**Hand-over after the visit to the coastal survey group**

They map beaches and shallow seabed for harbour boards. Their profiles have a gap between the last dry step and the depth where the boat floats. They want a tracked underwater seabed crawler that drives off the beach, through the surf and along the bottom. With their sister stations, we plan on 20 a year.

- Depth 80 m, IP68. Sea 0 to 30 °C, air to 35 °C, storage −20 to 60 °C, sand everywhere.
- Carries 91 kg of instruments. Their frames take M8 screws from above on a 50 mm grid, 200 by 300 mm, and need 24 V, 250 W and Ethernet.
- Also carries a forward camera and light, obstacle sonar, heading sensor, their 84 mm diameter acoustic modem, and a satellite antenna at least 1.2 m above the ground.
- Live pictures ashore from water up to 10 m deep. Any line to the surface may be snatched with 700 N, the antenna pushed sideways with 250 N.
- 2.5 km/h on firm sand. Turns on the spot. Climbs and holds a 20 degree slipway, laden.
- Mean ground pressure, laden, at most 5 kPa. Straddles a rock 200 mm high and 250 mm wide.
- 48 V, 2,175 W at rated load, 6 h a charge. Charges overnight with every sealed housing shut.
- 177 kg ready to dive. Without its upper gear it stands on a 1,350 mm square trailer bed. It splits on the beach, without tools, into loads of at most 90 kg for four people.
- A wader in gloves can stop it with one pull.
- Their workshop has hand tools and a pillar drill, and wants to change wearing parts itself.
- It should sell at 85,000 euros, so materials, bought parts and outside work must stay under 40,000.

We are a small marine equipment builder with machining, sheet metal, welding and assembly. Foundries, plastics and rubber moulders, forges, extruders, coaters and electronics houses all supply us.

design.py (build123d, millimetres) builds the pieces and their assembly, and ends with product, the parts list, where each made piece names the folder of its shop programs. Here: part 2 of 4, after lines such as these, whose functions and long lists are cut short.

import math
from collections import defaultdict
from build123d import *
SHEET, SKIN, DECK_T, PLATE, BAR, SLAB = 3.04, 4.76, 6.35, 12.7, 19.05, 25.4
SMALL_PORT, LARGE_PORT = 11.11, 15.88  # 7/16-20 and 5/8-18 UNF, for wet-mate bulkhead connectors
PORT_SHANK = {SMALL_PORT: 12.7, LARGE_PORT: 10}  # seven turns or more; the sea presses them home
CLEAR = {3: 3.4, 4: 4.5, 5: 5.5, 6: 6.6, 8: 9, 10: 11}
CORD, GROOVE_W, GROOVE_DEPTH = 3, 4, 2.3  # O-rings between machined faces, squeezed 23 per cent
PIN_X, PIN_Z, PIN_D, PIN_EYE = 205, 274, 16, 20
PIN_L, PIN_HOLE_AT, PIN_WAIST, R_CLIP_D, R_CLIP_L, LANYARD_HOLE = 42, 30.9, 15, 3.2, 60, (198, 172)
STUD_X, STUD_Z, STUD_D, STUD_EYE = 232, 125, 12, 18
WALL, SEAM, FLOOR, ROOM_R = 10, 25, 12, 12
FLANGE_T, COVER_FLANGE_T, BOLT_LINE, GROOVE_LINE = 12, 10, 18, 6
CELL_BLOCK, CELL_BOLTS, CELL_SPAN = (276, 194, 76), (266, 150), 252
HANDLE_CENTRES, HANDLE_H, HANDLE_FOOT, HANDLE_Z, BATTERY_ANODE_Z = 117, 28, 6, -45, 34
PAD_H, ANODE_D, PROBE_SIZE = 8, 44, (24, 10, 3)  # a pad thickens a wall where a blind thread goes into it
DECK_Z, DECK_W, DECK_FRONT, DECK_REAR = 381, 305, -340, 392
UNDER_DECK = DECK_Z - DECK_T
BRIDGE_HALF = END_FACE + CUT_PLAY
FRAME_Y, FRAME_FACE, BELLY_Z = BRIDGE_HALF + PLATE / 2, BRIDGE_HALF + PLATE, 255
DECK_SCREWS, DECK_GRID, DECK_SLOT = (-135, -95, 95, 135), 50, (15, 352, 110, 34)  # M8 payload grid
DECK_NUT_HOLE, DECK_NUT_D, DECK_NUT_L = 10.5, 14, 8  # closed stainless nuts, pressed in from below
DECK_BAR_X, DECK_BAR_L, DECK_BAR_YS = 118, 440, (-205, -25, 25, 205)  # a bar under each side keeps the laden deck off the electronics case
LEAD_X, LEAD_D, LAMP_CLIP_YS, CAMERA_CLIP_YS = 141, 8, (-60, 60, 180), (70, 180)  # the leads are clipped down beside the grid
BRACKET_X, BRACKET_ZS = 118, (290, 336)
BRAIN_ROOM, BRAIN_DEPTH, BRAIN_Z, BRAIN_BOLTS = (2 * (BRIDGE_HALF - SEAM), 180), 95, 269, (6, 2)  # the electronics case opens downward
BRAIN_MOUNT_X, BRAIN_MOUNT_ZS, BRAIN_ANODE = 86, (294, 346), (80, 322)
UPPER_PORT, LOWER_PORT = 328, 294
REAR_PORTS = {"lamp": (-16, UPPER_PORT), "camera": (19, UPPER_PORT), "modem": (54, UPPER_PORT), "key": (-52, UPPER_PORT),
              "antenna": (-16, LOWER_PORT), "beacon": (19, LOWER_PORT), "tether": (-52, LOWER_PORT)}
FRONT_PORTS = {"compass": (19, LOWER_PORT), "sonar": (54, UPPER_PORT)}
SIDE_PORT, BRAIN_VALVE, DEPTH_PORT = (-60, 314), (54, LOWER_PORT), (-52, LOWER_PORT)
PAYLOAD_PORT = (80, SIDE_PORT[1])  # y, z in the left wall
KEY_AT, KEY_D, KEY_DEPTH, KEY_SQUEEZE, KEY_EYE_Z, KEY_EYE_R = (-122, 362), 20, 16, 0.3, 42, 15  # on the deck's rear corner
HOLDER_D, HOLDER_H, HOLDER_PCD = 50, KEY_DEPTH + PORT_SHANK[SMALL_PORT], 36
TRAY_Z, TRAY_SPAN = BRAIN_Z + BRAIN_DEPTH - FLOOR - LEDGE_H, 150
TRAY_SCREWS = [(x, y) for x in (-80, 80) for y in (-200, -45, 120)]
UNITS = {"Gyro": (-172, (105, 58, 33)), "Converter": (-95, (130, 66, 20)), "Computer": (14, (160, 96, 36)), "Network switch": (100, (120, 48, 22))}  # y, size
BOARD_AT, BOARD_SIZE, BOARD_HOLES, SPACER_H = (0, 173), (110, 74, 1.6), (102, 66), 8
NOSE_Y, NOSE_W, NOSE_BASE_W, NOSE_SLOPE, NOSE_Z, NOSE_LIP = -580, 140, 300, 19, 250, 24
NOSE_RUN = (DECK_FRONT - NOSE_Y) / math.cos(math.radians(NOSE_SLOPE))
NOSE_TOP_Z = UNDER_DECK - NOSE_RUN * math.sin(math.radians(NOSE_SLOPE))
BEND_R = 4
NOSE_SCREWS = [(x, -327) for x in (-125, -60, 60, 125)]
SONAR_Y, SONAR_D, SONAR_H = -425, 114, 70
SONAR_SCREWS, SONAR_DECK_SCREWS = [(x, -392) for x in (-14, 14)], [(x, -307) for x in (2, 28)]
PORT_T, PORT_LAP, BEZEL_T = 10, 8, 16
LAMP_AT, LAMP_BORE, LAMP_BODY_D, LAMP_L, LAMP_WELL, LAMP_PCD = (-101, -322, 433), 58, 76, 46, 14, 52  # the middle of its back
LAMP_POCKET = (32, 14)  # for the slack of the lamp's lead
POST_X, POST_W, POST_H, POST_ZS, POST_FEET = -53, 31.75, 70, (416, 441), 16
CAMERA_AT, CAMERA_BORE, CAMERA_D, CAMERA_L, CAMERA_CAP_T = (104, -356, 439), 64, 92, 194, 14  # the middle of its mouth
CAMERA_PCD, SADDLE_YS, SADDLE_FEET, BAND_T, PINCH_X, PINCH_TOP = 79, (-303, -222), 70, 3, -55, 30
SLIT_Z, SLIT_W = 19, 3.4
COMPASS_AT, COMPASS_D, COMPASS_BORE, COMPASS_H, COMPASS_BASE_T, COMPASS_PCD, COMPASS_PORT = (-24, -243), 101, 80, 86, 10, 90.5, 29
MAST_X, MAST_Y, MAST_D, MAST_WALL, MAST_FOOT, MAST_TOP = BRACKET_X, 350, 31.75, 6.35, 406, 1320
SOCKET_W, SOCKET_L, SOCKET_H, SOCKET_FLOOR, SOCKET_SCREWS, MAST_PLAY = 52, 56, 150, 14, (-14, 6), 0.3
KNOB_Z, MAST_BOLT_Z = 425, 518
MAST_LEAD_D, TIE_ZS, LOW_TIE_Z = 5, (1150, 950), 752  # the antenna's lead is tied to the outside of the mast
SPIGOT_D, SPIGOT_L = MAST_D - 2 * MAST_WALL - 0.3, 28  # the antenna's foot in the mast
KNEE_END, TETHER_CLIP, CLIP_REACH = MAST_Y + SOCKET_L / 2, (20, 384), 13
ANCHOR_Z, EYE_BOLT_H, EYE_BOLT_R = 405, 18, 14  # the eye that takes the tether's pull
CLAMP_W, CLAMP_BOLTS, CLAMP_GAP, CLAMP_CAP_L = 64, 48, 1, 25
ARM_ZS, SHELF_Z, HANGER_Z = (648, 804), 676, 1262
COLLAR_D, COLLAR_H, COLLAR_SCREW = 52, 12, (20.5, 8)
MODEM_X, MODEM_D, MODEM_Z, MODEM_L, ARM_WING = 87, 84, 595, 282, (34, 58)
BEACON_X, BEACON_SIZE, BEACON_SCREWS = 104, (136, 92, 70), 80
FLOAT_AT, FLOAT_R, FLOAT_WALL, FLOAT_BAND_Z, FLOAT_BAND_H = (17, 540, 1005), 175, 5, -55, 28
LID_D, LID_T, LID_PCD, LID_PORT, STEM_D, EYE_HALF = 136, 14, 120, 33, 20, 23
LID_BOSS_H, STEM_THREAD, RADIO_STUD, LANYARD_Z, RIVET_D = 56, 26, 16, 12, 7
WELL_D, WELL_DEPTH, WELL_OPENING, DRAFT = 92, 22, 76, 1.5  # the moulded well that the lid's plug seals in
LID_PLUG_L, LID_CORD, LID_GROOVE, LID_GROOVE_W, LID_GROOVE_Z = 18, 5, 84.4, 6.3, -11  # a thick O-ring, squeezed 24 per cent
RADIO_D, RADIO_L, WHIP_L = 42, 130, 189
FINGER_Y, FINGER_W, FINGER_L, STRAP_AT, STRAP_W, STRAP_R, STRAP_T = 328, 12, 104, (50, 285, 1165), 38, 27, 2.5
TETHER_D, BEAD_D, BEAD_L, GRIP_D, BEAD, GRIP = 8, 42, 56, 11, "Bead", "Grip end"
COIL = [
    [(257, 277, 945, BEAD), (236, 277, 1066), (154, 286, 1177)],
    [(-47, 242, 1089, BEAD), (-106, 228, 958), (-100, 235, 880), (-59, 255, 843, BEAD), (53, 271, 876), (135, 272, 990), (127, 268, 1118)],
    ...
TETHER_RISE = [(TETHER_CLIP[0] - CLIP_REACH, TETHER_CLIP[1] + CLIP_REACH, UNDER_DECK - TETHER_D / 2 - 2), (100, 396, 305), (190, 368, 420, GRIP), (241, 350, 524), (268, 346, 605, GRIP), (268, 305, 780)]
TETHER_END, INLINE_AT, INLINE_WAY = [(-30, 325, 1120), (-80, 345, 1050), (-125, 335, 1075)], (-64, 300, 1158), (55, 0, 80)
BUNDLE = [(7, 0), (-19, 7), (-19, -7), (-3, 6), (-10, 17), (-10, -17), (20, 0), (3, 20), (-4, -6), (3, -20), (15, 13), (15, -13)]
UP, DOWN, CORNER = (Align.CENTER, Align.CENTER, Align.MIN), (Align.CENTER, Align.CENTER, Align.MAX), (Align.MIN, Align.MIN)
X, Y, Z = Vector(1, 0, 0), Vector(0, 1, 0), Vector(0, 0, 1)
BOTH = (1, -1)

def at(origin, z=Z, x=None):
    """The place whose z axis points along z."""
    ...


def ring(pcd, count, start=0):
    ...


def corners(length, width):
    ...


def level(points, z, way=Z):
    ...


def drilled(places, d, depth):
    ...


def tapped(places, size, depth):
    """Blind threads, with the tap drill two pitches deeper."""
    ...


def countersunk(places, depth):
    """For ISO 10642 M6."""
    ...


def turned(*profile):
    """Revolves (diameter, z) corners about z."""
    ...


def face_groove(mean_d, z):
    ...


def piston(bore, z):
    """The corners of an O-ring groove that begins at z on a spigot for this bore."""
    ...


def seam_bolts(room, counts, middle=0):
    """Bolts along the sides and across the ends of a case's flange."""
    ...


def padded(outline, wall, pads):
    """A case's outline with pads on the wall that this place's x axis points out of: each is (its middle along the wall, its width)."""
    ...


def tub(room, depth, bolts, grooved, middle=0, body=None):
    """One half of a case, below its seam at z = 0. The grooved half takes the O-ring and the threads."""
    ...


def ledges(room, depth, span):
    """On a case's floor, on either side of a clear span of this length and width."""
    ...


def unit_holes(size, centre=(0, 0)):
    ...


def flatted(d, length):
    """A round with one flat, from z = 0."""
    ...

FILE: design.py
def make_battery_handle():
    """A bridge handle along x, its feet on z = 0."""
    with BuildPart() as handle:
        with BuildSketch(Plane.XZ) as side:
            Rectangle(HANDLE_CENTRES + 20, HANDLE_H, align=(Align.CENTER, Align.MIN))
            Rectangle(HANDLE_CENTRES - 20, HANDLE_H - 9, align=(Align.CENTER, Align.MIN), mode=Mode.SUBTRACT)
            fillet([v for v in side.vertices() if v.Y > 1], 10)
        extrude(amount=11, both=True)
        feet = level([(k * HANDLE_CENTRES / 2, 0) for k in BOTH], HANDLE_H)
        drilled(feet, CLEAR[6], HANDLE_H)
        drilled(feet, 11, HANDLE_H - HANDLE_FOOT)
    return handle.part


def make_cell_block():
    """Thirteen rows of eight 21700 cells between their holders."""
    length, width, height = CELL_BLOCK
    with BuildPart() as block:
        with BuildSketch():
            RectangleRounded(length, width, ROOM_R)
        extrude(amount=4)
        with BuildSketch(Plane.XY.offset(4)):
            with Locations(*[(19.2 * (i - 6), 22.2 * (j - 3.75 + 0.5 * (i % 2))) for i in range(13) for j in range(8)]):
                Circle(10.5)
        extrude(amount=height - 7)
        with BuildSketch(Plane.XY.offset(height - 3)):
            RectangleRounded(length - 26, width - 4, 6)
        extrude(amount=3)
        drilled(level(corners(*CELL_BOLTS), 4), CLEAR[4], 4)
    return block.part


# ---------------------------------------------------------------- Bridge

def make_cross_frame():
    """x across, y up from the ground. Each leg hooks over a stud, and a pin goes through the eye above it."""
    half = [(DECK_W / 2 - 2, UNDER_DECK), (PIN_X + PIN_EYE, PIN_Z + 12), (PIN_X + PIN_EYE, PIN_Z - 14), (205, 205), (STUD_X + STUD_EYE, 147),
            (STUD_X + STUD_EYE, 104), (208, 104), (130, BELLY_Z)]
    with BuildPart() as frame:
        with BuildSketch() as outline:
            Polygon(*[(-x, z) for x, z in half], *half[::-1], align=None)
            fillet([v for v in outline.vertices() if 110 < v.Y < 300], 20)
            with Locations(*[(k * STUD_X, STUD_Z - 15) for k in BOTH]):
                SlotCenterToCenter(30, STUD_D + 0.3, rotation=90, mode=Mode.SUBTRACT)
                Trapezoid(STUD_D + 16, 14, 60, mode=Mode.SUBTRACT)  # the hook's lead-in
            with Locations((0, (UPPER_PORT + LOWER_PORT) / 2)):  # for the connectors
                RectangleRounded(140, 70, 8, mode=Mode.SUBTRACT)
            with Locations(*[(k * LANYARD_HOLE[0], LANYARD_HOLE[1]) for k in BOTH]):
                Circle(7, mode=Mode.SUBTRACT)
        extrude(amount=PLATE / 2, both=True)
        drilled(level([(k * PIN_X, PIN_Z) for k in BOTH], PLATE / 2), PIN_D, PLATE)
        drilled(level([(k * BRAIN_MOUNT_X, z) for k in BOTH for z in BRAIN_MOUNT_ZS], PLATE / 2), CLEAR[8], PLATE)
        drilled(level([(k * BRACKET_X, z) for k in BOTH for z in BRACKET_ZS], PLATE / 2), CLEAR[6], PLATE)
        tapped([at((x, UNDER_DECK, 0), Y) for x in DECK_SCREWS], 6, 16)
    return frame.part


def make_section_pin():
    """Its shoulder is at z = 0. An R-clip through its tip locks it, whichever way round it goes in; the waist is for gloved fingers and the lanyard."""
    shaft = PIN_D - 0.1
    with BuildPart() as pin:
        turned((0, -PIN_L), (shaft - 4, -PIN_L), (shaft, 4 - PIN_L), (shaft, 0), (25, 0), (25, 3), (PIN_WAIST, 3), (PIN_WAIST, 15), (25, 15), (25, 19), (23, 20), (0, 20))
        drilled([at((shaft / 2, 0, -PIN_HOLE_AT), X)], R_CLIP_D + 1, shaft)  # wide enough that the pontoon's end play never loads the clip
    return pin.part


R_CLIP_GRIP, R_CLIP_LOOP, R_CLIP_BEND = (PIN_D - 0.1 + R_CLIP_D) / 2, 2.4 * R_CLIP_D, 2 * R_CLIP_D  # radii of the wire's middle
R_CLIP_KNEE = (math.sqrt((R_CLIP_GRIP + R_CLIP_BEND) ** 2 - (3.2 * R_CLIP_D) ** 2), 3.2 * R_CLIP_D)  # the centre of the bend before the pin
R_CLIP_BACK = -R_CLIP_KNEE[0] - math.sqrt((R_CLIP_BEND + R_CLIP_LOOP) ** 2 - (R_CLIP_KNEE[1] - R_CLIP_LOOP) ** 2)


def make_r_clip():
    """DIN 11024: the pin runs along z, and the straight leg along x."""
    (x, y), f, g = R_CLIP_KNEE, R_CLIP_LOOP / (R_CLIP_LOOP + R_CLIP_BEND), R_CLIP_GRIP / (R_CLIP_GRIP + R_CLIP_BEND)
    tip = R_CLIP_L + R_CLIP_BACK - R_CLIP_LOOP - R_CLIP_D / 2
    with BuildPart() as clip:
        with BuildLine() as wire:
            Line((tip, 0), (R_CLIP_BACK, 0))
            a = TangentArc((R_CLIP_BACK, 0), (R_CLIP_BACK + f * (-x - R_CLIP_BACK), R_CLIP_LOOP + f * (y - R_CLIP_LOOP)), tangent=(-1, 0))
            b = TangentArc(a @ 1, (-g * x, g * y), tangent=a % 1)
            c = TangentArc(b @ 1, (g * x, g * y), tangent=b % 1)
            TangentArc(c @ 1, (x + 0.77 * R_CLIP_BEND, y - 0.64 * R_CLIP_BEND), tangent=c % 1)
        with BuildSketch(Plane((tip, 0, 0), z_dir=-X)):
            Circle(R_CLIP_D / 2)
        sweep(path=wire.line)
    return clip.part


BRAIN = at((0, 0, BRAIN_Z), -Z, Y)  # the electronics case lies along y, and its lid comes off from below with the deck in place
BRAIN_SIDE = BRAIN_ROOM[1] / 2 + WALL


def in_brain(point, way):
    return BRAIN.inverse() * at(point, way)


def make_electronics_case():
    with BuildSketch() as outline:
        RectangleRounded(2 * BRIDGE_HALF, 2 * BRAIN_SIDE, 3)
    body = padded(outline.sketch, Location((0, -BRAIN_SIDE), -90), [(BRAIN_ANODE[0], ANODE_D + 4)])
    with BuildPart() as case:
        with BuildSketch():  # square corners, for the cross frames to bear on
            RectangleRounded(2 * BRIDGE_HALF, BRAIN_ROOM[1] + 2 * SEAM, 3)
        extrude(amount=-FLANGE_T)
        tub(BRAIN_ROOM, BRAIN_DEPTH, BRAIN_BOLTS, True, body=body)
        ledges(BRAIN_ROOM, BRAIN_DEPTH, (BRAIN_ROOM[0], TRAY_SPAN))
        tapped([in_brain((i * BRAIN_MOUNT_X, j * BRIDGE_HALF, z), j * Y) for i in BOTH for j in BOTH for z in BRAIN_MOUNT_ZS], 8, 15)
        for k, ports in ((1, [*REAR_PORTS.values(), BRAIN_VALVE]), (-1, [*FRONT_PORTS.values(), DEPTH_PORT])):
            drilled([in_brain((x, k * BRIDGE_HALF, z), k * Y) for x, z in ports], SMALL_PORT, SEAM)
        drilled([in_brain((k * BRAIN_SIDE, *SIDE_PORT), k * X) for k in BOTH] + [in_brain((BRAIN_SIDE, *PAYLOAD_PORT), X)], LARGE_PORT, WALL)
        tapped([in_brain((-BRAIN_SIDE - PAD_H, *BRAIN_ANODE), -X)], 6, 12)
        tapped([in_brain((x, y, TRAY_Z), -Z) for x, y in TRAY_SCREWS], 4, 7.5)
    return case.part


def make_electronics_lid():
    with BuildPart() as lid:
        with BuildSketch():
            RectangleRounded(2 * BRIDGE_HALF - 1, BRAIN_ROOM[1] + 2 * SEAM, 6)
        extrude(amount=PLATE)
        drilled(level(seam_bolts(BRAIN_ROOM, BRAIN_BOLTS), PLATE), CLEAR[6], PLATE)
    return lid.part


SPACERS = [(BOARD_AT[0] + x, BOARD_AT[1] + y) for x, y in corners(*BOARD_HOLES)]


def make_tray():
    with BuildPart() as tray:
        with BuildSketch():
            RectangleRounded(BRAIN_ROOM[1] - 2, BRAIN_ROOM[0] - 2, ROOM_R)
        extrude(amount=DECK_T)
        drilled(level(TRAY_SCREWS, DECK_T), CLEAR[4], DECK_T)
        drilled(level([p for y, size in UNITS.values() for p in unit_holes(size, (0, y))], DECK_T), 4, DECK_T)
        drilled(level(SPACERS, DECK_T), 3, DECK_T)
    return tray.part


def make_interface_board():
    with BuildPart() as board:
        Box(*BOARD_SIZE, align=UP)
        drilled(level(corners(*BOARD_HOLES), BOARD_SIZE[2]), 3.2, BOARD_SIZE[2])
    return board.part


def make_magnet_key():
    """Rubber round a magnet, its tip at z = 0. Only four short ribs grip the holder, with about 25 N; the eye takes a gloved finger and the lanyard."""
    body, rib = KEY_D - 0.6, 1.5
    with BuildPart() as key:
        turned((12, 0), (KEY_D - 3, 0), (body, 2), (body, KEY_DEPTH + 1), (26, KEY_DEPTH + 3), (26, KEY_DEPTH + 6), (8, KEY_EYE_Z - KEY_EYE_R + 2), (0, KEY_EYE_Z - KEY_EYE_R + 2), (0, 10), (12, 10))
        with Locations(at((0, 0, KEY_EYE_Z), X)):
            Torus(KEY_EYE_R, 4.5)
        with BuildPart(mode=Mode.PRIVATE) as ridge:
            turned((0, 3), (rib, 3), (2 * rib, 5), (2 * rib, 12), (rib, 14), (0, 14))
        with PolarLocations(KEY_D / 2 + KEY_SQUEEZE - rib, 4):
            add(ridge.part)
    return key.part


def make_key_holder():
    """The key goes in from above and the switch from below. Water and sand leave by the side."""
    floor = HOLDER_H - KEY_DEPTH
    with BuildPart() as holder:
        turned((SMALL_PORT, 0), (HOLDER_D, 0), (HOLDER_D, HOLDER_H - 3), (HOLDER_D - 6, HOLDER_H), (KEY_D + 3, HOLDER_H), (KEY_D, HOLDER_H - 2), (KEY_D, floor), (SMALL_PORT, floor))
        drilled([at((HOLDER_D / 2, 0, floor + 3), X)], CLEAR[4], HOLDER_D / 2 - SMALL_PORT / 2)
        tapped(level(ring(HOLDER_PCD, 2, 90), 0, -Z), 5, 12)
    return holder.part


POST_Y = LAMP_AT[1] + DECK_T + BAR / 2
POST_SCREWS = [(POST_X + k * POST_FEET / 2, POST_Y) for k in BOTH]
SADDLE_SCREWS = [(CAMERA_AT[0] + k * SADDLE_FEET / 2, y) for k in BOTH for y in SADDLE_YS]
COMPASS_SCREWS = [(COMPASS_AT[0] + x, COMPASS_AT[1] + y) for x, y in ring(COMPASS_PCD, 4, 45)]
SOCKET_FEET = [(MAST_X + k * 21, MAST_Y) for k in BOTH]
HOLDER_SCREWS = [(KEY_AT[0] + x, KEY_AT[1] + y) for x, y in ring(HOLDER_PCD, 2, 90)]
PAYLOAD_GRID = [(DECK_GRID * i, DECK_GRID * j) for i in range(-2, 3) for j in range(-2, 5)]
DECK_BAR_SCREWS = [(k * DECK_BAR_X, y) for k in BOTH for y in DECK_BAR_YS]
LEAD_CLIPS = [(k * (LEAD_X - CLIP_REACH), y) for k, ys in ((-1, LAMP_CLIP_YS), (1, CAMERA_CLIP_YS)) for y in ys]


def make_deck():
    with BuildPart() as deck:
        with BuildSketch():
            with Locations((0, (DECK_FRONT + DECK_REAR) / 2)):
                RectangleRounded(DECK_W, DECK_REAR - DECK_FRONT, 12)
            with Locations(DECK_SLOT[:2]):
                SlotOverall(*DECK_SLOT[2:], mode=Mode.SUBTRACT)
            with Locations((COMPASS_AT[0], COMPASS_AT[1] - COMPASS_PORT)):
                Circle(13, mode=Mode.SUBTRACT)
            with Locations(KEY_AT):
                Circle(11, mode=Mode.SUBTRACT)
        extrude(amount=DECK_T)
        countersunk(level([(x, k * FRAME_Y) for x in DECK_SCREWS for k in BOTH] + NOSE_SCREWS + DECK_BAR_SCREWS, DECK_T), DECK_T)
        drilled(level(PAYLOAD_GRID, DECK_T), DECK_NUT_HOLE, DECK_T)
        drilled(level(LEAD_CLIPS + [TETHER_CLIP], DECK_T), 5, DECK_T)
        drilled(level(HOLDER_SCREWS, DECK_T), CLEAR[5], DECK_T)
        drilled(level(POST_SCREWS + SADDLE_SCREWS + SOCKET_FEET + SONAR_DECK_SCREWS, DECK_T), CLEAR[6], DECK_T)
        drilled(level(COMPASS_SCREWS, DECK_T), CLEAR[4], DECK_T)
        drilled(level([(MAST_X, MAST_Y + y) for y in SOCKET_SCREWS], DECK_T), CLEAR[8], DECK_T)
    return deck.part


def make_deck_bar():
    """Its top, at z = 0, lies against the deck's underside."""
    with BuildPart() as bar:
        Box(PLATE, DECK_BAR_L, SLAB, align=DOWN)
        tapped(level([(0, y) for y in DECK_BAR_YS], 0), 6, 16)
    return bar.part


# ---------------------------------------------------------------- Nose

def fold(start, end, angle, t, r):
    """For a flange along start to end of a sheet on z = 0: its bend's section plane and axis, and the plane of its leg's outer face."""
    along = (Vector(end) - Vector(start)).normalized()
    axis = Axis(Vector(start) + Z * (t + r), -along)
    turn = lambda v: v.rotate(Axis((0, 0, 0), -along), angle)
    return Plane(start, x_dir=along, z_dir=along.cross(Z)), axis, Plane(axis.position + turn(-Z * (t + r)), x_dir=along, z_dir=turn(Z))


def folded(base, flanges, t=SHEET, r=BEND_R):
    """A sheet with its outer face on z = 0. Each flange is (start, end, angle, the leg's corners in its own plane)."""
    with BuildSketch() as flat:
        Polygon(*base, align=None)
    extrude(flat.sketch, t, dir=Z)
    for start, end, angle, leg in flanges:
        section, axis, plane = fold(start, end, angle, t, r)
        with BuildSketch(section) as edge:
            Rectangle(math.dist(start, end), t, align=CORNER)
        revolve(edge.sketch, axis, angle)
        with BuildSketch(plane) as outline:
            Polygon(*leg, align=None)
        extrude(outline.sketch, t, dir=plane.z_dir)


NOSE = at((0, NOSE_Y, NOSE_TOP_Z), (0, math.sin(math.radians(NOSE_SLOPE)), -math.cos(math.radians(NOSE_SLOPE))), -X)
NOSE_FLARE = math.atan2((NOSE_BASE_W - NOSE_W) / 2, DECK_FRONT - NOSE_Y)
SONAR_SLOT = ((0, (SONAR_Y - NOSE_Y) / math.cos(math.radians(NOSE_SLOPE))), 8, SONAR_D + 3)  # middle, straight, width


def nose_pattern():
    """The sloping top with its front, sides and rear lip, seen from inside."""
    slope = math.radians(NOSE_SLOPE)
    front, side = 90 - NOSE_SLOPE, math.degrees(math.acos(math.sin(slope) * math.sin(NOSE_FLARE)))
    setback = lambda angle: (SHEET + BEND_R) * math.tan(math.radians(angle / 2))
    spread = (NOSE_BASE_W - NOSE_W) / 2 / NOSE_RUN
    ys = (setback(front), NOSE_RUN - setback(NOSE_SLOPE))
    (x0, y0), (x1, y1) = [(NOSE_W / 2 + spread * y - setback(side) * math.hypot(1, spread), y) for y in ys]
    down = Vector(0, -math.sin(slope), math.cos(slope))

    def wall(start, end, angle, tops, insets):
        plane = fold(start, end, angle, SHEET, BEND_R)[2]
        inward = (Vector(tops[1]) - Vector(tops[0])).normalized()
        edges = []
        for top, inset in zip(tops, (insets[0], -insets[1])):
            top = Vector(top) + inward * inset
            drop = NOSE_TOP_Z + top.Y * math.sin(slope) - NOSE_Z
            edges.append([tuple(plane.to_local_coords(top + down * h))[:2] for h in (10, drop)])
        return start, end, angle, [(0, 0), (math.dist(start, end), 0), *edges[1], *edges[0][::-1]]

    base = [(-x0, y0), (x0, y0), (x1, y1), (-x1, y1)]
    tips = [(-NOSE_W / 2, 0), (NOSE_W / 2, 0), (NOSE_BASE_W / 2, NOSE_RUN), (-NOSE_BASE_W / 2, NOSE_RUN)]
    return base, [(base[2], base[3], NOSE_SLOPE, [(0, 0), (2 * x1, 0), (2 * x1, -NOSE_LIP), (0, -NOSE_LIP)]),
                  wall(base[1], base[2], side, tips[1:3], (2.6, 1)), wall(base[3], base[0], side, (tips[3], tips[0]), (1, 2.6)),
                  wall(base[0], base[1], front, tips[:2], (2.4, 2.4))]


def make_nose_shell():
    with BuildPart() as nose:
        folded(*nose_pattern())
        with BuildSketch():
            with Locations(SONAR_SLOT[0]):
                SlotCenterToCenter(*SONAR_SLOT[1:], rotation=90)
        extrude(amount=SHEET, mode=Mode.SUBTRACT)
        drilled([NOSE.inverse() * Pos(x, y, UNDER_DECK) for x, y in NOSE_SCREWS], CLEAR[6], SHEET)
    return nose.part


def floor_pattern():
    """The nose's floor, with two tabs that stand on the front cross frame."""
    inner = lambda y: NOSE_W / 2 + (y - NOSE_Y) * math.tan(NOSE_FLARE) - SHEET / math.cos(NOSE_FLARE)
    tip, bend, (near, far), rise = NOSE_Y + SHEET, -FRAME_FACE - SHEET - BEND_R, (BRACKET_X - 16, BRACKET_X + 16), BRACKET_ZS[1] + 12 - NOSE_Z - SHEET - BEND_R
    half = [(inner(tip), tip), (inner(DECK_FRONT), DECK_FRONT), (far, bend - 10), (far, bend), (near, bend), (near, bend - 10)]
    leg = [(0, 0), (far - near, 0), (far - near, -rise), (0, -rise)]
    return half + [(-x, y) for x, y in half[::-1]], [((far, bend), (near, bend), 90, leg), ((-near, bend), (-far, bend), 90, leg)]


FLOOR_DRAINS = [((0, y), 20) for y in (-540, -300)]


def make_nose_floor():
    with BuildPart() as floor:
        folded(*floor_pattern())
        drilled([at((k * BRACKET_X, -FRAME_FACE, z - NOSE_Z), Y) for k in BOTH for z in BRACKET_ZS], CLEAR[6], SHEET)
        for point, d in FLOOR_DRAINS:
            drilled(level([point], SHEET), d, SHEET)
    return floor.part


# ---------------------------------------------------------------- Sensors

def make_sonar():
    """The top of its round body is at z = 0, with a square block above."""
    with BuildPart() as sonar:
        Cylinder(SONAR_D / 2, SONAR_H, align=DOWN)
        chamfer(sonar.edges().filter_by(GeomType.CIRCLE), 1.5)
        Box(32, 32, 29, align=UP)
        chamfer(sonar.faces().sort_by(Axis.Z)[-1].edges(), 1)
        drilled(level([(x, y - SONAR_Y) for x, y in SONAR_SCREWS], 0), 6, 12)
    return sonar.part


def make_sonar_bracket():
    with BuildPart() as bracket:
        with BuildSketch() as outline:
            Polygon((-26, -404), (26, -404), (40, -350), (40, -299), (-10, -299), (-26, -350), align=None)
            fillet(outline.vertices(), 6)
            with Locations(*SONAR_SCREWS, *SONAR_DECK_SCREWS):
                Circle(CLEAR[6] / 2, mode=Mode.SUBTRACT)
        extrude(amount=DECK_T)
    return bracket.part


def mouth_d(bore):
    return bore + 38


def port_holes(bore, count, start=90):
    return ring(bore + 26, count, start)


def bezel(bore, screws):
    """The ring that holds a glass port: its back at z = 0. The glass floats on its O-ring. The free holes of the twelve take filters and guards."""
    outside, seat = mouth_d(bore), bore + 2 * PORT_LAP + 0.4
    with BuildPart() as part:
        turned((seat, 0), (outside, 0), (outside, BEZEL_T - 1), (outside - 2, BEZEL_T), (bore + 4, BEZEL_T), (bore, BEZEL_T - 2), (bore, PORT_T + 0.2), (seat, PORT_T + 0.2))
        drilled(level(port_holes(bore, screws), BEZEL_T), CLEAR[4], BEZEL_T)
        drilled(level(port_holes(bore, screws), BEZEL_T), 7.5, 4)
        drilled(level([p for k, p in enumerate(port_holes(bore, 12)) if k % (12 // screws)], BEZEL_T), 5.5, BEZEL_T)
    return part.part


def make_lamp_bezel():
    return bezel(LAMP_BORE, 4)


def make_camera_bezel():
    return bezel(CAMERA_BORE, 6)


def make_glass_port(bore):
    with BuildPart() as glass:
        Cylinder(bore / 2 + PORT_LAP, PORT_T, align=UP)
    return glass.part


LED_SCREWS = ring(44, 2)


def make_lamp_body():
    """Its back is at z = 0."""
    floor = LAMP_L - LAMP_WELL
    with BuildPart() as body:
        turned((0, 0), (LAMP_BODY_D - 2, 0), (LAMP_BODY_D, 1), (LAMP_BODY_D, LAMP_L - 12), (mouth_d(LAMP_BORE), LAMP_L - 12), (mouth_d(LAMP_BORE), LAMP_L), (LAMP_BORE, LAMP_L), (LAMP_BORE, floor), (0, floor))
        drilled([Pos(0, 0, floor)], *LAMP_POCKET)
        face_groove(LAMP_BORE + 9, LAMP_L)
        drilled(level(port_holes(LAMP_BORE, 4), LAMP_L), 4, 12)
        tapped(level(LED_SCREWS, floor), 3, 7)
        drilled([at((0, 0, 0), -Z)], SMALL_PORT, floor)
        tapped(level(ring(LAMP_PCD, 3, 60), 0, -Z), 5, 12)
    return body.part


def make_led_module():
    with BuildPart() as module:
        Cylinder(LAMP_BORE / 2 - 0.5, 9, align=UP)
        drilled(level(LED_SCREWS, 9), CLEAR[3], 9)
        drilled(level(LED_SCREWS, 9), 6, 4)
        turned((0, 9), (7, 9), (6, 10.2), (3.5, 11), (0, 11))  # the screw of its mask
        hexagon(2.5, 11, -1.5, Mode.SUBTRACT)
    return module.part


def make_emitter():
    with BuildPart() as emitter:
        turned((0, 0), (12, 0), (12, 1), (8, 3), (0, 3.5))
    return emitter.part


def make_lamp_plate():
    """x across and y up from the lamp's axis."""
    right = POST_X + POST_W / 2 - LAMP_AT[0]
    with BuildPart() as plate:
        with BuildSketch():
            Circle(LAMP_BODY_D / 2)
            with Locations(((right + 10) / 2, DECK_Z + POST_H / 2 + 1 - LAMP_AT[2])):
                RectangleRounded(right - 10, POST_H - 2, 4)
            Circle(13, mode=Mode.SUBTRACT)
            with Locations(*ring(LAMP_PCD, 3, 60), *[(right - 9, z - LAMP_AT[2]) for z in POST_ZS]):
                Circle(CLEAR[5] / 2, mode=Mode.SUBTRACT)
        extrude(amount=DECK_T)
    return plate.part


def make_lamp_post():
    with BuildPart() as post:
        Box(POST_W, BAR, POST_H, align=UP)
        tapped(level([(k * POST_FEET / 2, 0) for k in BOTH], 0, -Z), 6, 16)
        drilled([at((POST_W / 2 - 9, -BAR / 2, z - DECK_Z), -Y) for z in POST_ZS], 5, BAR)
    return post.part


def make_camera_tube():
    """Its mouth is at z = 0."""
    with BuildPart() as tube:
        turned((CAMERA_BORE, 0), (mouth_d(CAMERA_BORE), 0), (mouth_d(CAMERA_BORE), -14), (CAMERA_D, -14), (CAMERA_D, -CAMERA_L), (CAMERA_BORE + 1.4, -CAMERA_L), (CAMERA_BORE, 2 - CAMERA_L))
        face_groove(CAMERA_BORE + 9, 0)
        tapped(level(port_holes(CAMERA_BORE, 6), 0), 4, 10)
        tapped(level(ring(CAMERA_PCD, 4, 45), -CAMERA_L, -Z), 4, 9)
    return tube.part


MODULE_SCREWS = ring(50, 2)


def make_camera_cap():
    """Its shoulder is at z = 0, its spigot above."""
    with BuildPart() as cap:
        turned((0, -CAMERA_CAP_T), (CAMERA_D - 4, -CAMERA_CAP_T), (CAMERA_D, 2 - CAMERA_CAP_T), (CAMERA_D, 0), (CAMERA_BORE - 0.06, 0), *piston(CAMERA_BORE, 5), (CAMERA_BORE - 0.06, 13), (CAMERA_BORE - 2.06, 14), (0, 14))
        drilled([at((0, 0, -CAMERA_CAP_T), -Z)], SMALL_PORT, CAMERA_CAP_T + 14)
        drilled(level(ring(CAMERA_PCD, 4, 45), 0), CLEAR[4], CAMERA_CAP_T)
        tapped(level(MODULE_SCREWS, 14), 3, 7)
    return cap.part


def make_camera_module():
    """A network zoom camera on its foot, looking along z."""
    with BuildPart() as module:
        with BuildSketch():
            SlotOverall(58, 40)
        extrude(amount=5)
        with Locations((0, -16, 0)):
            Box(30, 3, 60, align=UP)
        with Locations((0, 0, 50)):
            Box(40, 42, 90, align=UP)
            Cylinder(21, 128, align=UP)
        for k in range(4):  # the stepped hood round the lens
            drilled([Pos(0, 0, 178)], 38 - 7 * k, 2 * (k + 1))
        turned((0, 170), (14, 170), (10, 171.5), (5, 172.3), (0, 172.5))
        drilled([Pos(0, 0, 5)], 12, 5)
        drilled(level(MODULE_SCREWS, 5), CLEAR[3], 5)
    return module.part


CAMERA_RISE = CAMERA_AT[2] - DECK_Z


def make_camera_clamp():
    """A slit ring on a foot: x across and y up from the deck."""
    outside = CAMERA_D / 2 + BAND_T
    with BuildPart() as clamp:
        with BuildSketch() as outline:
            with Locations((0, CAMERA_RISE)):
                Circle(outside)
            Polygon((PINCH_X - 7, 0), (outside - 3, 0), (outside - 3, PINCH_TOP + 12), (-30, PINCH_TOP + 12), (-30, PINCH_TOP), (PINCH_X - 7, PINCH_TOP), align=None)
            fillet([v for v in outline.vertices() if PINCH_X < v.X < 0 and abs(v.Y - PINCH_TOP) < 1e-3], 5)
            with Locations((0, CAMERA_RISE)):
                Circle(CAMERA_D / 2, mode=Mode.SUBTRACT)
            with Locations((-40, SLIT_Z)):
                Rectangle(60, SLIT_W, mode=Mode.SUBTRACT)
        extrude(amount=PLATE / 2, both=True)
        tapped([at((k * SADDLE_FEET / 2, 0, 0), -Y) for k in BOTH], 6, 12)
        drilled([at((PINCH_X, PINCH_TOP, 0), Y)], CLEAR[5], PINCH_TOP - SLIT_Z)
        drilled([at((PINCH_X, 0, 0), -Y)], 5, SLIT_Z)
    return clamp.part


COMPASS_SIZE = (58, 40, 24)


def make_compass_base():
    top = COMPASS_BASE_T + 14
    with BuildPart() as base:
        turned((0, 0), (COMPASS_D, 0), (COMPASS_D, COMPASS_BASE_T - 1), (COMPASS_D - 2, COMPASS_BASE_T), (COMPASS_BORE - 0.06, COMPASS_BASE_T), *piston(COMPASS_BORE, COMPASS_BASE_T + 5), (COMPASS_BORE - 0.06, top - 1), (COMPASS_BORE - 2.06, top), (0, top))
        drilled([at((0, -COMPASS_PORT, 0), -Z)], SMALL_PORT, top)
        drilled(level(ring(COMPASS_PCD, 4, 45), COMPASS_BASE_T), CLEAR[4], COMPASS_BASE_T)
        tapped(level(unit_holes(COMPASS_SIZE), top), 4, 8)
    return base.part


def make_compass_cover():
    """The pale can over the heading unit: its rim is at z = 0."""
    height = COMPASS_H - COMPASS_BASE_T
    with BuildPart() as cover:
        turned((COMPASS_BORE + 1.4, 0), (COMPASS_D, 0), (COMPASS_D, height - 3), (COMPASS_D - 6, height), (0, height), (0, height - 8), (COMPASS_BORE, height - 8), (COMPASS_BORE, 2))
        tapped(level(ring(COMPASS_PCD, 4, 45), 0, -Z), 4, 11)
    return cover.part


# ---------------------------------------------------------------- Mast

def make_mast_knee():
    """x aft from the rear cross frame, y up from the ground."""
    reach = KNEE_END - FRAME_FACE
    with BuildPart() as knee:
        with BuildSketch():
            Polygon((0, BELLY_Z + 6), (26, BELLY_Z + 6), (reach, UNDER_DECK - 24), (reach, UNDER_DECK), (0, UNDER_DECK), align=None)
        extrude(amount=PLATE / 2, both=True)
        tapped([at((0, z, 0), -X) for z in BRACKET_ZS], 6, 15)
        tapped([at((MAST_Y + y - FRAME_FACE, UNDER_DECK, 0), Y) for y in SOCKET_SCREWS], 8, 18)
    return knee.part

def make_mast_socket():
    """A channel that is open to the front; the mast's axis is z."""
    with BuildPart() as socket:
        with BuildSketch(Plane.YZ) as side:
            Rectangle(SOCKET_L, SOCKET_H, align=(Align.CENTER, Align.MIN))
            chamfer(side.vertices().group_by(Axis.Y)[-1].sort_by(Axis.X)[0], 14)
        extrude(amount=SOCKET_W / 2, both=True)
        with BuildSketch(Plane.XZ.offset(-MAST_D / 2)):
            with Locations((0, SOCKET_FLOOR + SOCKET_H / 2)):
                RectangleRounded(MAST_D + MAST_PLAY, SOCKET_H, 6.5)
        extrude(amount=50, mode=Mode.SUBTRACT)
        drilled([Pos(0, y, SOCKET_FLOOR) for y in SOCKET_SCREWS], CLEAR[8], SOCKET_FLOOR)
        tapped(level([(x - MAST_X, 0) for x, _ in SOCKET_FEET], 0, -Z), 6, 12)
        drilled([at((0, SOCKET_L / 2, ANCHOR_Z - DECK_Z), Y)], 8, SOCKET_L / 2)
        for z in (KNOB_Z, MAST_BOLT_Z):
            drilled([at((SOCKET_W / 2, 0, z - DECK_Z), X)], CLEAR[8], SOCKET_W / 2)
            drilled([at((-SOCKET_W / 2, 0, z - DECK_Z), -X)], 8, SOCKET_W / 2)
    return socket.part


def make_mast():
    """z is the height above the ground."""
    with BuildPart() as mast:
        with BuildSketch(Plane.XY.offset(MAST_FOOT)):
            Circle(MAST_D / 2)
            Circle(MAST_D / 2 - MAST_WALL, mode=Mode.SUBTRACT)
        extrude(amount=MAST_TOP - MAST_FOOT)
        drilled([at((MAST_D / 2, 0, z), X) for z in (KNOB_Z, MAST_BOLT_Z)], 8.5, MAST_D)
        drilled([at((0, MAST_D / 2, MAST_TOP - SPIGOT_L / 2), Y)], 5, MAST_D / 2)
    return mast.part


def band(big, small, length, t):
    """A taut loop of this thickness round two circles on the x axis."""
    lean = math.asin((big - small) / length)
    for out, mode in ((t, Mode.ADD), (0, Mode.SUBTRACT)):
        side = [(x + (r + out) * math.sin(lean), (r + out) * math.cos(lean)) for x, r in ((length, small), (0, big))]
        with BuildSketch(mode=Mode.PRIVATE) as loop:
            Circle(big + out)
            with Locations((length, 0)):
                Circle(small + out)
            Polygon(*side, *[(x, -y) for x, y in side[::-1]], align=None)
        add(loop.sketch, mode=mode)


def make_collar():
    """A one-piece clamp collar, slit along x."""
    with BuildPart() as collar:
        turned((MAST_D, 0), (COLLAR_D - 2, 0), (COLLAR_D, 1), (COLLAR_D, COLLAR_H - 1), (COLLAR_D - 2, COLLAR_H), (MAST_D, COLLAR_H))
        Box(COLLAR_D, 1.6, COLLAR_H, align=(Align.MIN, Align.CENTER, Align.MIN), mode=Mode.SUBTRACT)
        seat = at((*COLLAR_SCREW, COLLAR_H / 2), Y)
        drilled([seat], 5, COLLAR_D / 2 + COLLAR_SCREW[1])
        drilled([seat], CLEAR[5], COLLAR_SCREW[1])
        drilled([seat * Pos(0, 0, COLLAR_D / 2)], 9, COLLAR_D / 2)
    return collar.part


def make_cable_tie():
    """Drawn tight round the mast and, toward x, the antenna's lead."""
    with BuildPart() as tie:
        with BuildSketch():
            band(MAST_D / 2, MAST_LEAD_D / 2, (MAST_D + MAST_LEAD_D) / 2, 1.3)
        extrude(amount=2.4, both=True)
        with Locations((0, -MAST_D / 2 - 0.6, 0)):
            Box(8, 5.6, 7.9, align=(Align.CENTER, Align.MAX, Align.CENTER))
    return tie.part


def clamp_half(outline, thin=None):
    """The half of a mast clamp on the +x side of the mast. A thin plate, if there is one, reaches out from its foot."""
    extrude(outline, SLAB, dir=Z)
    if thin:
        extrude(thin, PLATE, dir=Z)
    drilled([Pos(0, 0, SLAB)], MAST_D, SLAB)


def clamp_block(length=CLAMP_CAP_L):
    with BuildSketch() as block:
        with Locations((CLAMP_GAP, 0)):
            Rectangle(length - CLAMP_GAP, CLAMP_W, align=(Align.MIN, Align.CENTER))
        fillet(block.vertices().group_by(Axis.X)[-1], 2)
    return block.sketch


CLAMP_HOLES = [at((CLAMP_GAP, k * CLAMP_BOLTS / 2, SLAB / 2), -X) for k in BOTH]


def make_clamp_cap():
    with BuildPart() as cap:
        clamp_half(clamp_block())
        drilled(CLAMP_HOLES, CLEAR[6], CLAMP_CAP_L)
    return cap.part


U_BOLT_R = MODEM_D / 2 + 4


def make_modem_arm():
    with BuildSketch() as outline:
        add(clamp_block(ARM_WING[1]))
        with Locations((ARM_WING[0], 0)):
            Rectangle(ARM_WING[1] - ARM_WING[0], 2 * U_BOLT_R + 20, align=(Align.MIN, Align.CENTER))
        fillet(outline.vertices().filter_by_position(Axis.X, ARM_WING[0] - 1, ARM_WING[0] + 1), 5)
        with Locations((MODEM_X, 0)):
            Circle(MODEM_D / 2, mode=Mode.SUBTRACT)
    with BuildPart() as arm:
        clamp_half(outline.sketch)
        tapped(CLAMP_HOLES, 6, 16)
        drilled([at((ARM_WING[1], k * U_BOLT_R, SLAB / 2), X) for k in BOTH], CLEAR[8], ARM_WING[1] - ARM_WING[0])
    return arm.part


def make_shelf():
    with BuildSketch() as plate:
        with BuildLine():
            Polyline((CLAMP_GAP, 32), (30, 32), (48, 50), (BEACON_X + 76, 50), (BEACON_X + 76, -50), (48, -50), (30, -32), (CLAMP_GAP, -32), close=True)
        make_face()
        fillet([v for v in plate.vertices() if v.X > 20], 10)
    with BuildPart() as shelf:
        clamp_half(clamp_block(), plate.sketch)
        tapped(CLAMP_HOLES, 6, 16)
        drilled([Pos(BEACON_X + k * BEACON_SCREWS / 2, 0, PLATE) for k in BOTH], CLEAR[6], PLATE)
    return shelf.part


HANGER = at((MAST_X, MAST_Y, HANGER_Z), Z, Y)
FLOAT_EYE = (FLOAT_AT[1] - MAST_Y, MAST_X - FLOAT_AT[0])  # on the hanger, whose x runs aft


def make_hanger():
    """One arm carries the float; the tether's strap hangs on the finger."""
    (x, y), finger = FLOAT_EYE, FINGER_Y - MAST_Y
    with BuildSketch() as plate:
        with BuildLine():
            Polyline((CLAMP_GAP, -32), (30, -32), (x - 30, y - EYE_HALF), (x + 20, y - EYE_HALF), (x + 20, y + EYE_HALF), (x - 40, y + EYE_HALF), (30, 48), (finger + FINGER_W / 2, 48),
                     (finger + FINGER_W / 2, FINGER_L), (finger - FINGER_W / 2, FINGER_L), (finger - FINGER_W / 2, 37), (CLAMP_GAP, 37), close=True)
        make_face()
        fillet([v for v in plate.vertices() if v.X > 20 or abs(v.Y - 48) < 1e-3], 8)
        fillet(plate.vertices().sort_by_distance((CLAMP_GAP, 37))[0], 5)
        with Locations((finger, FINGER_L)):  # keeps the strap on
            Circle(FINGER_W)
        fillet([v for v in plate.vertices() if v.X < 0 and FINGER_L - FINGER_W < v.Y < FINGER_L - 1], 6)
    with BuildPart() as hanger:
        clamp_half(clamp_block(), plate.sketch)
        tapped(CLAMP_HOLES, 6, 16)
        drilled([Pos(x, y, PLATE)], STEM_D, PLATE)
        drilled([at((x, y + EYE_HALF, PLATE / 2), Y)], 6, EYE_HALF)
    return hanger.part


def make_u_bolt():
    """Round the modem, whose axis is z; the legs point to -x."""
    leg = MODEM_X - ARM_WING[0] + 12
    with BuildPart() as bolt:
        with BuildLine() as path:
            Line((-leg, U_BOLT_R), (0, U_BOLT_R))
            CenterArc((0, 0), U_BOLT_R, 90, -180)
            Line((0, -U_BOLT_R), (-leg, -U_BOLT_R))
        with BuildSketch(Plane.YZ.offset(-leg)):
            with Locations((U_BOLT_R, 0)):
                Circle(4)
        sweep(path=path.line)
    return bolt.part


def make_modem():
    """An acoustic modem, with a guard over its transducer."""
    with BuildPart() as modem:
        turned((0, 0), (72, 0), (80, 4), (80, 20), (MODEM_D, 22), (MODEM_D, MODEM_L - 26), (80, MODEM_L - 24), (80, MODEM_L - 8), (60, MODEM_L), (26, MODEM_L), (26, MODEM_L + 30), (0, MODEM_L + 34))
        with BuildSketch(*[Plane.XY.offset(z + SLAB / 2 - 14 - MODEM_Z) for z in ARM_ZS]):  # stop rings under the U-bolts
            Circle(MODEM_D / 2 + 10)
            split(bisect_by=Plane.YZ.offset(-22))
        extrude(amount=10)
        with BuildSketch(*[Plane.XY.offset(z) for z in (24, MODEM_L - 50)]):  # the seams of its end caps
            Circle(MODEM_D / 2 + 1)
            Circle(MODEM_D / 2 - 1, mode=Mode.SUBTRACT)
        extrude(amount=1.5, mode=Mode.SUBTRACT)
        drilled([at((x, y, 12), (x, y, 0)) for x, y in ring(80, 6, 10)], 4.5, 4)  # spanner holes
        with Locations(*[(x, y, MODEM_L) for x, y in ring(48, 3, 20)]):
            Cylinder(2, 42, align=UP)
        turned((42, MODEM_L + 40), (54, MODEM_L + 40), (54, MODEM_L + 44), (42, MODEM_L + 44))
    return modem.part


def make_beacon():
    length, width, height = BEACON_SIZE
    with BuildPart() as beacon:
        with BuildSketch():
            RectangleRounded(length, width, 22)
        extrude(amount=height - 18)
        fillet(beacon.faces().sort_by(Axis.Z)[-1].edges(), 12)
        with BuildSketch(Plane.XY.offset(22)):
            RectangleRounded(length + 8, width + 8, 26)
        extrude(amount=9)
        with BuildSketch(Plane.XY.offset(26)):  # the seam of its lid
            RectangleRounded(length + 10, width + 10, 27)
            RectangleRounded(length + 5, width + 5, 24.5, mode=Mode.SUBTRACT)
        extrude(amount=1, mode=Mode.SUBTRACT)
        with BuildSketch(Plane.XZ.offset(width / 2 - 2)):  # its latch
            with Locations((0, 26)):
                RectangleRounded(50, 24, 4)
        extrude(amount=9)
        with BuildSketch(Plane.XY.offset(height - 18)):
            RectangleRounded(length - 56, width - 36, 18)
        extrude(amount=18)
        fillet(beacon.faces().sort_by(Axis.Z)[-1].edges(), 12)
        drilled(level([(k * BEACON_SCREWS / 2, 0) for k in BOTH], 0, -Z), 6, 12)
    return beacon.part


def make_antenna():
    """Its spigot, below z = 0, goes into the mast."""
    with BuildPart() as antenna:
        turned((0, -SPIGOT_L), (SPIGOT_D - 1.3, -SPIGOT_L), (SPIGOT_D, 1 - SPIGOT_L), (SPIGOT_D, 0), (44, 0), (72, 8), (72, 22), (54, 22), (54, 38), (0, 38))
        fillet(antenna.edges().group_by(Axis.Z)[-1], 13)
    return antenna.part


FLOAT_TOP, LID_SCREWS = FLOAT_R + 2, ring(LID_PCD, 6, 30)


def float_solid(inset=0):
    """The float's outside, or the room this far inside it. The mould parts at the band, so that no seam crosses the well."""
    slope, neck, top, foot = math.tan(math.radians(DRAFT)), LID_D / 2 + 9, FLOAT_BAND_Z + FLOAT_BAND_H / 2, FLOAT_BAND_Z - FLOAT_BAND_H / 2
    on_ball = lambda z: (math.sqrt(FLOAT_R**2 - z**2), z)
    well = lambda z: (WELL_D / 2 + (z - FLOAT_TOP - LID_GROOVE_Z) * slope, z)
    skirt, band_r, rim = FLOAT_R - top * slope, FLOAT_R + 6, FLOAT_TOP - 15
    with BuildPart() as solid:
        with BuildSketch(Plane.XZ) as section:
            with BuildLine():
                RadiusArc((0, -FLOAT_R), on_ball(foot - 6), -FLOAT_R)
                Polyline(on_ball(foot - 6), (band_r - FLOAT_BAND_H / 2 * slope, foot), (band_r, FLOAT_BAND_Z), (band_r - 0.3, top - 4), (skirt, top + 2), on_ball(FLOAT_R * slope))
                RadiusArc(on_ball(FLOAT_R * slope), on_ball(rim - 16), -FLOAT_R)
                Polyline(on_ball(rim - 16), (neck + 15, rim), (neck + 15 * slope, rim), (neck, FLOAT_TOP), well(FLOAT_TOP), well(FLOAT_TOP - WELL_DEPTH), (0, FLOAT_TOP - WELL_DEPTH), (0, -FLOAT_R))
            make_face()
            for r, points in ((6, [(band_r, foot), (band_r, top - 4), (neck + 15, rim), (neck, FLOAT_TOP), well(FLOAT_TOP)]),
                              (2, [on_ball(foot - 6), (skirt, top + 2), on_ball(rim - 16), (neck, rim), well(FLOAT_TOP - WELL_DEPTH)])):
                fillet([section.vertices().sort_by_distance(p)[0] for p in points], r)
            mirror(about=Plane.YZ)
            if inset:
                offset(amount=-inset)
            split(bisect_by=Plane.YZ)
        revolve(axis=Axis.Z)
    return solid.part


def make_float():
    """A surface buoy, taken off its hanger before a dive. It hangs lid up and floats lid down."""
    outside, room = float_solid(), float_solid(FLOAT_WALL)
    with BuildPart() as buoy:
        add(outside)
        add(room, mode=Mode.SUBTRACT)
        drilled([Pos(0, 0, FLOAT_TOP - WELL_DEPTH)], WELL_OPENING, 2 * FLOAT_WALL)
        drilled(level(LID_SCREWS, FLOAT_TOP), RIVET_D, 8)
    return buoy.part


def make_float_lid():
    """Its O-ring seals on the side of the well, so the screws carry no squeeze."""
    plug, low, high = WELL_D - 1.2, LID_GROOVE_Z - LID_GROOVE_W / 2, LID_GROOVE_Z + LID_GROOVE_W / 2
    with BuildPart() as lid:
        turned((0, -LID_PLUG_L), (plug - 2, -LID_PLUG_L), (plug, 1 - LID_PLUG_L), (plug, low), (LID_GROOVE, low), (LID_GROOVE, high), (plug, high), (plug, 0),
               (LID_D, 0), (LID_D, LID_T - 1), (LID_D - 2, LID_T), (36, LID_T), (36, LID_BOSS_H - 2), (32, LID_BOSS_H), (0, LID_BOSS_H))
        tapped([at((0, 0, -LID_PLUG_L), -Z)], 8, RADIO_STUD + 2)
        tapped([Pos(0, 0, LID_BOSS_H)], 10, STEM_THREAD + 2.5)
        drilled([Pos(LID_PORT, 0, LID_T)], SMALL_PORT, LID_T + LID_PLUG_L)
        drilled(level(LID_SCREWS, LID_T), CLEAR[5], LID_T)
        drilled(level(LID_SCREWS, 0, -Z), 11, 1.3)
    return lid.part


def make_float_stem():
    """It screws into the lid at z = 0. The tether's lanyard is spliced round its lower neck, and the hanger's knob goes into the upper."""
    neck, d = HANGER_Z + PLATE / 2 - FLOAT_AT[2] - FLOAT_TOP - LID_BOSS_H, STEM_D - 0.2
    with BuildPart() as stem:
        turned((0, -STEM_THREAD), (8, -STEM_THREAD), (10, 1 - STEM_THREAD), (10, -4), (7.7, -4), (7.7, 0), (d, 0),
               *[corner for z in (LANYARD_Z, neck) for corner in ((d, z - 3.2), (14, z - 3.2), (14, z + 3.2), (d, z + 3.2))], (d, neck + 12), (d - 4, neck + 14), (0, neck + 14))
    return stem.part


def make_radio():
    """The aerial is in the tip of its whip, at the float's far pole: afloat that is 260 above the water, and stays dry up to 140 N of pull."""
    with BuildPart() as radio:
        turned((0, RADIO_STUD), (8, RADIO_STUD), (8, 0), (RADIO_D, 0), (RADIO_D, -RADIO_L), (13, -RADIO_L), (9, -RADIO_L - WHIP_L), (0, -RADIO_L - WHIP_L))
    return radio.part


def tether_turns():
    """The coil's points, each with its direction and the piece that sits there; None stands for the strap."""
    crossings = [Vector(STRAP_AT) + Vector(0, y, z) for y, z in BUNDLE]
    marked = lambda run: [(Vector(p[:3]), p[3] if len(p) > 3 else "") for p in run]
    marks = marked(TETHER_RISE[1:])
    for turn, crossing in zip(COIL, crossings):
        marks += marked(turn) + [(crossing, None)]
    marks += marked(TETHER_END)
    points = [Vector(TETHER_RISE[0]), *[p for p, _ in marks], Vector(INLINE_AT)]
    ways = [((c - b).normalized() + (b - a).normalized()).normalized() for a, b, c in zip(points, points[1:], points[2:])]
    return [(p, -X if bead is None else way, bead) for (p, bead), way in zip(marks, ways)]


def make_tether():
    """From its clip under the deck, up through the coil to the inline connector. It runs straight through beads, grip, strap and ends."""
    runs = [(Vector(TETHER_RISE[0]) + X * CLIP_REACH, X, CLIP_REACH)] + [(p, way, STRAP_W / 2 if bead is None else bool(bead) * BEAD_L / 2) for p, way, bead in tether_turns()]
    runs.append((Vector(INLINE_AT), Vector(INLINE_WAY).normalized(), INLINE_GRIP))
    with BuildPart() as tether:
        with BuildLine() as path:
            for (a, out, half), (b, into, next_half) in zip(runs, runs[1:] + [(None, None, None)]):
                if half:
                    Line(a - out * half, a + out * half)
                if into is not None:
                    start, end = a + out * half, b - into * next_half
                    pull = (end - start).length / 3 / math.cos(math.radians(out.get_angle(into)) / 4) ** 2
                    Bezier(start, start + out * pull, end - into * pull, end)
        with BuildSketch(Plane(TETHER_RISE[0], z_dir=X)):
            Circle(TETHER_D / 2)
        sweep(path=path.line, transition=Transition.TRANSFORMED)
    return tether.part


def make_bead():
    with BuildPart() as bead:
        with BuildSketch(Plane.XZ):
            Ellipse(BEAD_D / 2, BEAD_L / 2)
            Rectangle(TETHER_D - 0.4, 2 * BEAD_L, mode=Mode.SUBTRACT)
            split(bisect_by=Plane.YZ)
        revolve(axis=Axis.Z)
    return bead.part


def make_grip_end():
    with BuildPart() as sleeve:
        Cylinder(GRIP_D / 2, BEAD_L)
        Cylinder((TETHER_D - 0.2) / 2, BEAD_L, mode=Mode.SUBTRACT)
    return sleeve.part


def make_strap():
    """A closed loop over the hanger's finger and round the tether's turns: x along y, y up."""
    finger = (FINGER_Y - STRAP_AT[1], HANGER_Z + PLATE / 2 - STRAP_AT[2])
    snug = math.hypot(FINGER_W, PLATE) / 2
    turn, length = math.degrees(math.atan2(finger[1], finger[0])), math.hypot(*finger)
    with BuildPart() as strap:
        with BuildSketch():
            with Locations(Rot(0, 0, turn)):
                band(STRAP_R, snug, length, STRAP_T)
            with Locations(Rot(0, 0, 176) * Pos(STRAP_R + STRAP_T, 0)):  # its loose tail
                Rectangle(STRAP_T, 55, align=(Align.MAX, Align.MAX))
        extrude(amount=STRAP_W / 2, both=True)
    return strap.part


# ---------------------------------------------------------------- Standard parts

KEY_SIZE = {3: 2.5, 4: 3, 5: 4, 6: 5, 8: 6, 10: 8}
CAP_HEAD = {3: 5.5, 4: 7, 5: 8.5, 6: 10, 8: 13, 10: 16}
BUTTON_HEAD = {4: (7.6, 2.2, 2.5), 5: (9.5, 2.75, 3), 6: (10.5, 3.3, 4), 8: (14, 4.4, 5)}
HEXAGON = {6: 10, 8: 13, 10: 16, 12: 18}


def hexagon(across, z, height, mode=Mode.ADD):
    with BuildSketch(Plane.XY.offset(z)) as flats:
        RegularPolygon(across / 2, 6, major_radius=False)
    extrude(flats.sketch, height, mode=mode)


def shank(d, length):
    return [(0, -length), (d - 1.2, -length), (d, 0.6 - length)]


def make_cap_screw(d, length):
    with BuildPart() as screw:
        turned(*shank(d, length), (d, 0), (CAP_HEAD[d], 0), (CAP_HEAD[d], 0.9 * d), (CAP_HEAD[d] - 0.2 * d, d), (0, d))
        hexagon(KEY_SIZE[d], d, -0.55 * d, Mode.SUBTRACT)
    return screw.part


def make_button_screw(d, length):
    head, height, key = BUTTON_HEAD[d]
    with BuildPart() as screw:
        turned(*shank(d, length), (d, 0), (head, 0), (head, 0.15 * height), (0.85 * head, 0.55 * height), (0.5 * head, height), (0, height))
        hexagon(key, height, -0.6 * height, Mode.SUBTRACT)
    return screw.part


def make_flat_screw(length):
    with BuildPart() as screw:
        turned(*shank(6, length), (6, -3.72), (13.44, 0), (0, 0))
        hexagon(4, 0, -2.5, Mode.SUBTRACT)
    return screw.part


def make_hex_bolt(d, length):
    with BuildPart() as bolt:
        turned(*shank(d, length), (d, 0), (0, 0))
        hexagon(HEXAGON[d], 0, {10: 6.4, 12: 7.5}[d])
    return bolt.part


def make_set_screw(d, length):
    with BuildPart() as screw:
        turned(*shank(d, length), (d, 0), (0, 0))
        hexagon(d / 2, 0, -2, Mode.SUBTRACT)
    return screw.part


def make_nut(d, height, collar=0):
    with BuildPart() as nut:
        hexagon(HEXAGON[d], 0, height)
        Cylinder(HEXAGON[d] * 0.45, height + collar, align=UP)
        drilled([Pos(0, 0, height + collar)], d, height + collar)
    return nut.part


def make_ring(bore, outside, t):
    with BuildPart() as washer:
        turned((bore, 0), (outside, 0), (outside, t), (bore, t))
    return washer.part


def make_hook_stud():
    """A shoulder screw."""
    with BuildPart() as stud:
        turned(*shank(10, 16), (10, 0), (STUD_D, 0), (STUD_D, 16), (18, 16), (18, 24), (16, 25), (0, 25))
        hexagon(6, 25, -5, Mode.SUBTRACT)
    return stud.part


def make_dowel(d, length):
    with BuildPart() as dowel:
        turned((0, 0), (0.8 * d, 0), (d, 0.1 * d), (d, length - 0.1 * d), (0.8 * d, length), (0, length))
    return dowel.part


def make_deck_nut():
    """Its shoulder is at z = 0, under the deck. Its closed end keeps a long bolt off the electronics case."""
    shank_d, top = DECK_NUT_HOLE + 0.08, DECK_T - 0.35
    with BuildPart() as nut:
        turned((0, -DECK_NUT_L), (DECK_NUT_D, -DECK_NUT_L), (DECK_NUT_D, 0), (shank_d, 0), (shank_d, top - 0.5), (shank_d - 1, top), (8, top), (8, 1.5 - DECK_NUT_L), (0, 1.5 - DECK_NUT_L))
    return nut.part


def make_leak_probe():
    """Two gold combs on an insulating, self-adhesive base."""
    with BuildPart() as probe:
        Box(*PROBE_SIZE, align=UP)
    return probe.part


SENSOR_L = 22


def make_threaded_sensor():
    """The body of the key's switch and of the depth sensor."""
    with BuildPart() as sensor:
        turned(*shank(SMALL_PORT, PORT_SHANK[SMALL_PORT]), (SMALL_PORT, 0), (14, 0), (14, SENSOR_L - 2), (10, SENSOR_L), (0, SENSOR_L))
        hexagon(17, 0, 8)
    return sensor.part


def make_vent_plug():
    """For the vacuum test of a case."""
    with BuildPart() as plug:
        turned(*shank(SMALL_PORT, 9), (SMALL_PORT, 0), (16, 0), (16, 3), (14, 4), (0, 4))
        hexagon(5, 4, -5, Mode.SUBTRACT)
    return plug.part


def make_relief_valve():
    """It lets the gas of a failing cell or a flooded case out, and takes the vacuum test."""
    with BuildPart() as valve:
        turned(*shank(SMALL_PORT, 9), (SMALL_PORT, 0), (16, 0), (16, 11), (13, 13), (0, 13))
        hexagon(17, 1, 5)
    return valve.part


def make_eye_bolt():
    """DIN 580 M8."""
    with BuildPart() as bolt:
        turned(*shank(8, 13), (8, 0), (20, 0), (20, 3), (12, 6), (0, 6))
        with Locations(at((0, 0, EYE_BOLT_H), X)):
            Torus(EYE_BOLT_R, 4)
    return bolt.part


def make_rivet_nut():
    """Closed at its end, so that no water follows the screw."""
    with BuildPart() as nut:
        turned((0, -19.5), (6, -19.5), (RIVET_D + 0.08, -18.5), (RIVET_D + 0.08, 0), (10, 0), (10, 1), (5.2, 1), (5.2, -7), (5, -7), (5, -18), (0, -18))
    return nut.part


def make_anode():
    with BuildPart() as anode:
        turned((CLEAR[6], 0), (ANODE_D, 0), (ANODE_D - 4, 12), (12, 12), (12, 6), (CLEAR[6], 6))
    return anode.part


def make_star_knob(size, d, length):
    """DIN 6336."""
    with BuildPart() as knob:
        with BuildSketch(Plane.XY.offset(0.325 * size)) as star:
            Circle(size / 2)
            with PolarLocations(0.56 * size, 7):
                Circle(0.15 * size, mode=Mode.SUBTRACT)
            fillet(star.vertices(), 0.06 * size)
        extrude(amount=0.325 * size)
        turned(*shank(d, length), (d, 0), (d + 6, 0), (d + 6, 0.325 * size), (0, 0.325 * size))
    return knob.part


def make_spacer():
    with BuildPart() as spacer:
        hexagon(5.5, 0, SPACER_H)
        Cylinder(1.5, 6, align=DOWN)
        drilled([Pos(0, 0, SPACER_H)], 3, 6)
    return spacer.part


def make_magnet():
    with BuildPart() as magnet:
        Cylinder(6, 10, align=UP)
    return magnet.part


O_RINGS = {"Cap O-ring": 71, "Camera cap O-ring": 59, "Compass O-ring": 75, "Lamp O-ring": 64, "Camera O-ring": 70}  # bores


def make_o_ring(bore, cord=CORD):
    with BuildPart() as o_ring:
        Torus((bore + cord) / 2, cord / 2)
    return o_ring.part


PLUG_END, ELBOW_Z, ELBOW_END = 56, 40, 42


def make_socket(d):
    """A wet-mate bulkhead connector, keyed by a flat."""
    with BuildPart() as socket:
        Cylinder(d / 2, PORT_SHANK[d], align=DOWN)
        hexagon(d + 6, 0, 8)
        add(flatted(d + 2, 22))
    return socket.part


def make_plug(d):
    """Its locking sleeve and moulded tail: straight on the small size, an elbow toward x on the large one."""
    with BuildPart() as plug:
        if d == SMALL_PORT:
            turned((0, 8), (d + 8, 8), (d + 8, 30), (d + 3, 32), (9, PLUG_END), (0, PLUG_END))
        else:
            turned((0, 8), (d + 10, 8), (d + 10, 28), (d + 5, 30), (d + 5, ELBOW_Z + 8), (d, ELBOW_Z + 11), (0, ELBOW_Z + 11))
            with Locations(at((0, 0, ELBOW_Z), X)):
                Cone(8, 6.5, ELBOW_END, align=UP)
        add(flatted(d + 2, 22), mode=Mode.SUBTRACT)
    return plug.part


def make_blanking_plug():
    """It covers a charging socket, or the payload's."""
    with BuildPart() as plug:
        turned((0, 8), (LARGE_PORT + 10, 8), (LARGE_PORT + 10, 28), (LARGE_PORT + 5, 30), (0, 30))
        add(flatted(LARGE_PORT + 2, 22), mode=Mode.SUBTRACT)
    return plug.part


INLINE_L, INLINE_GRIP = 96, 10
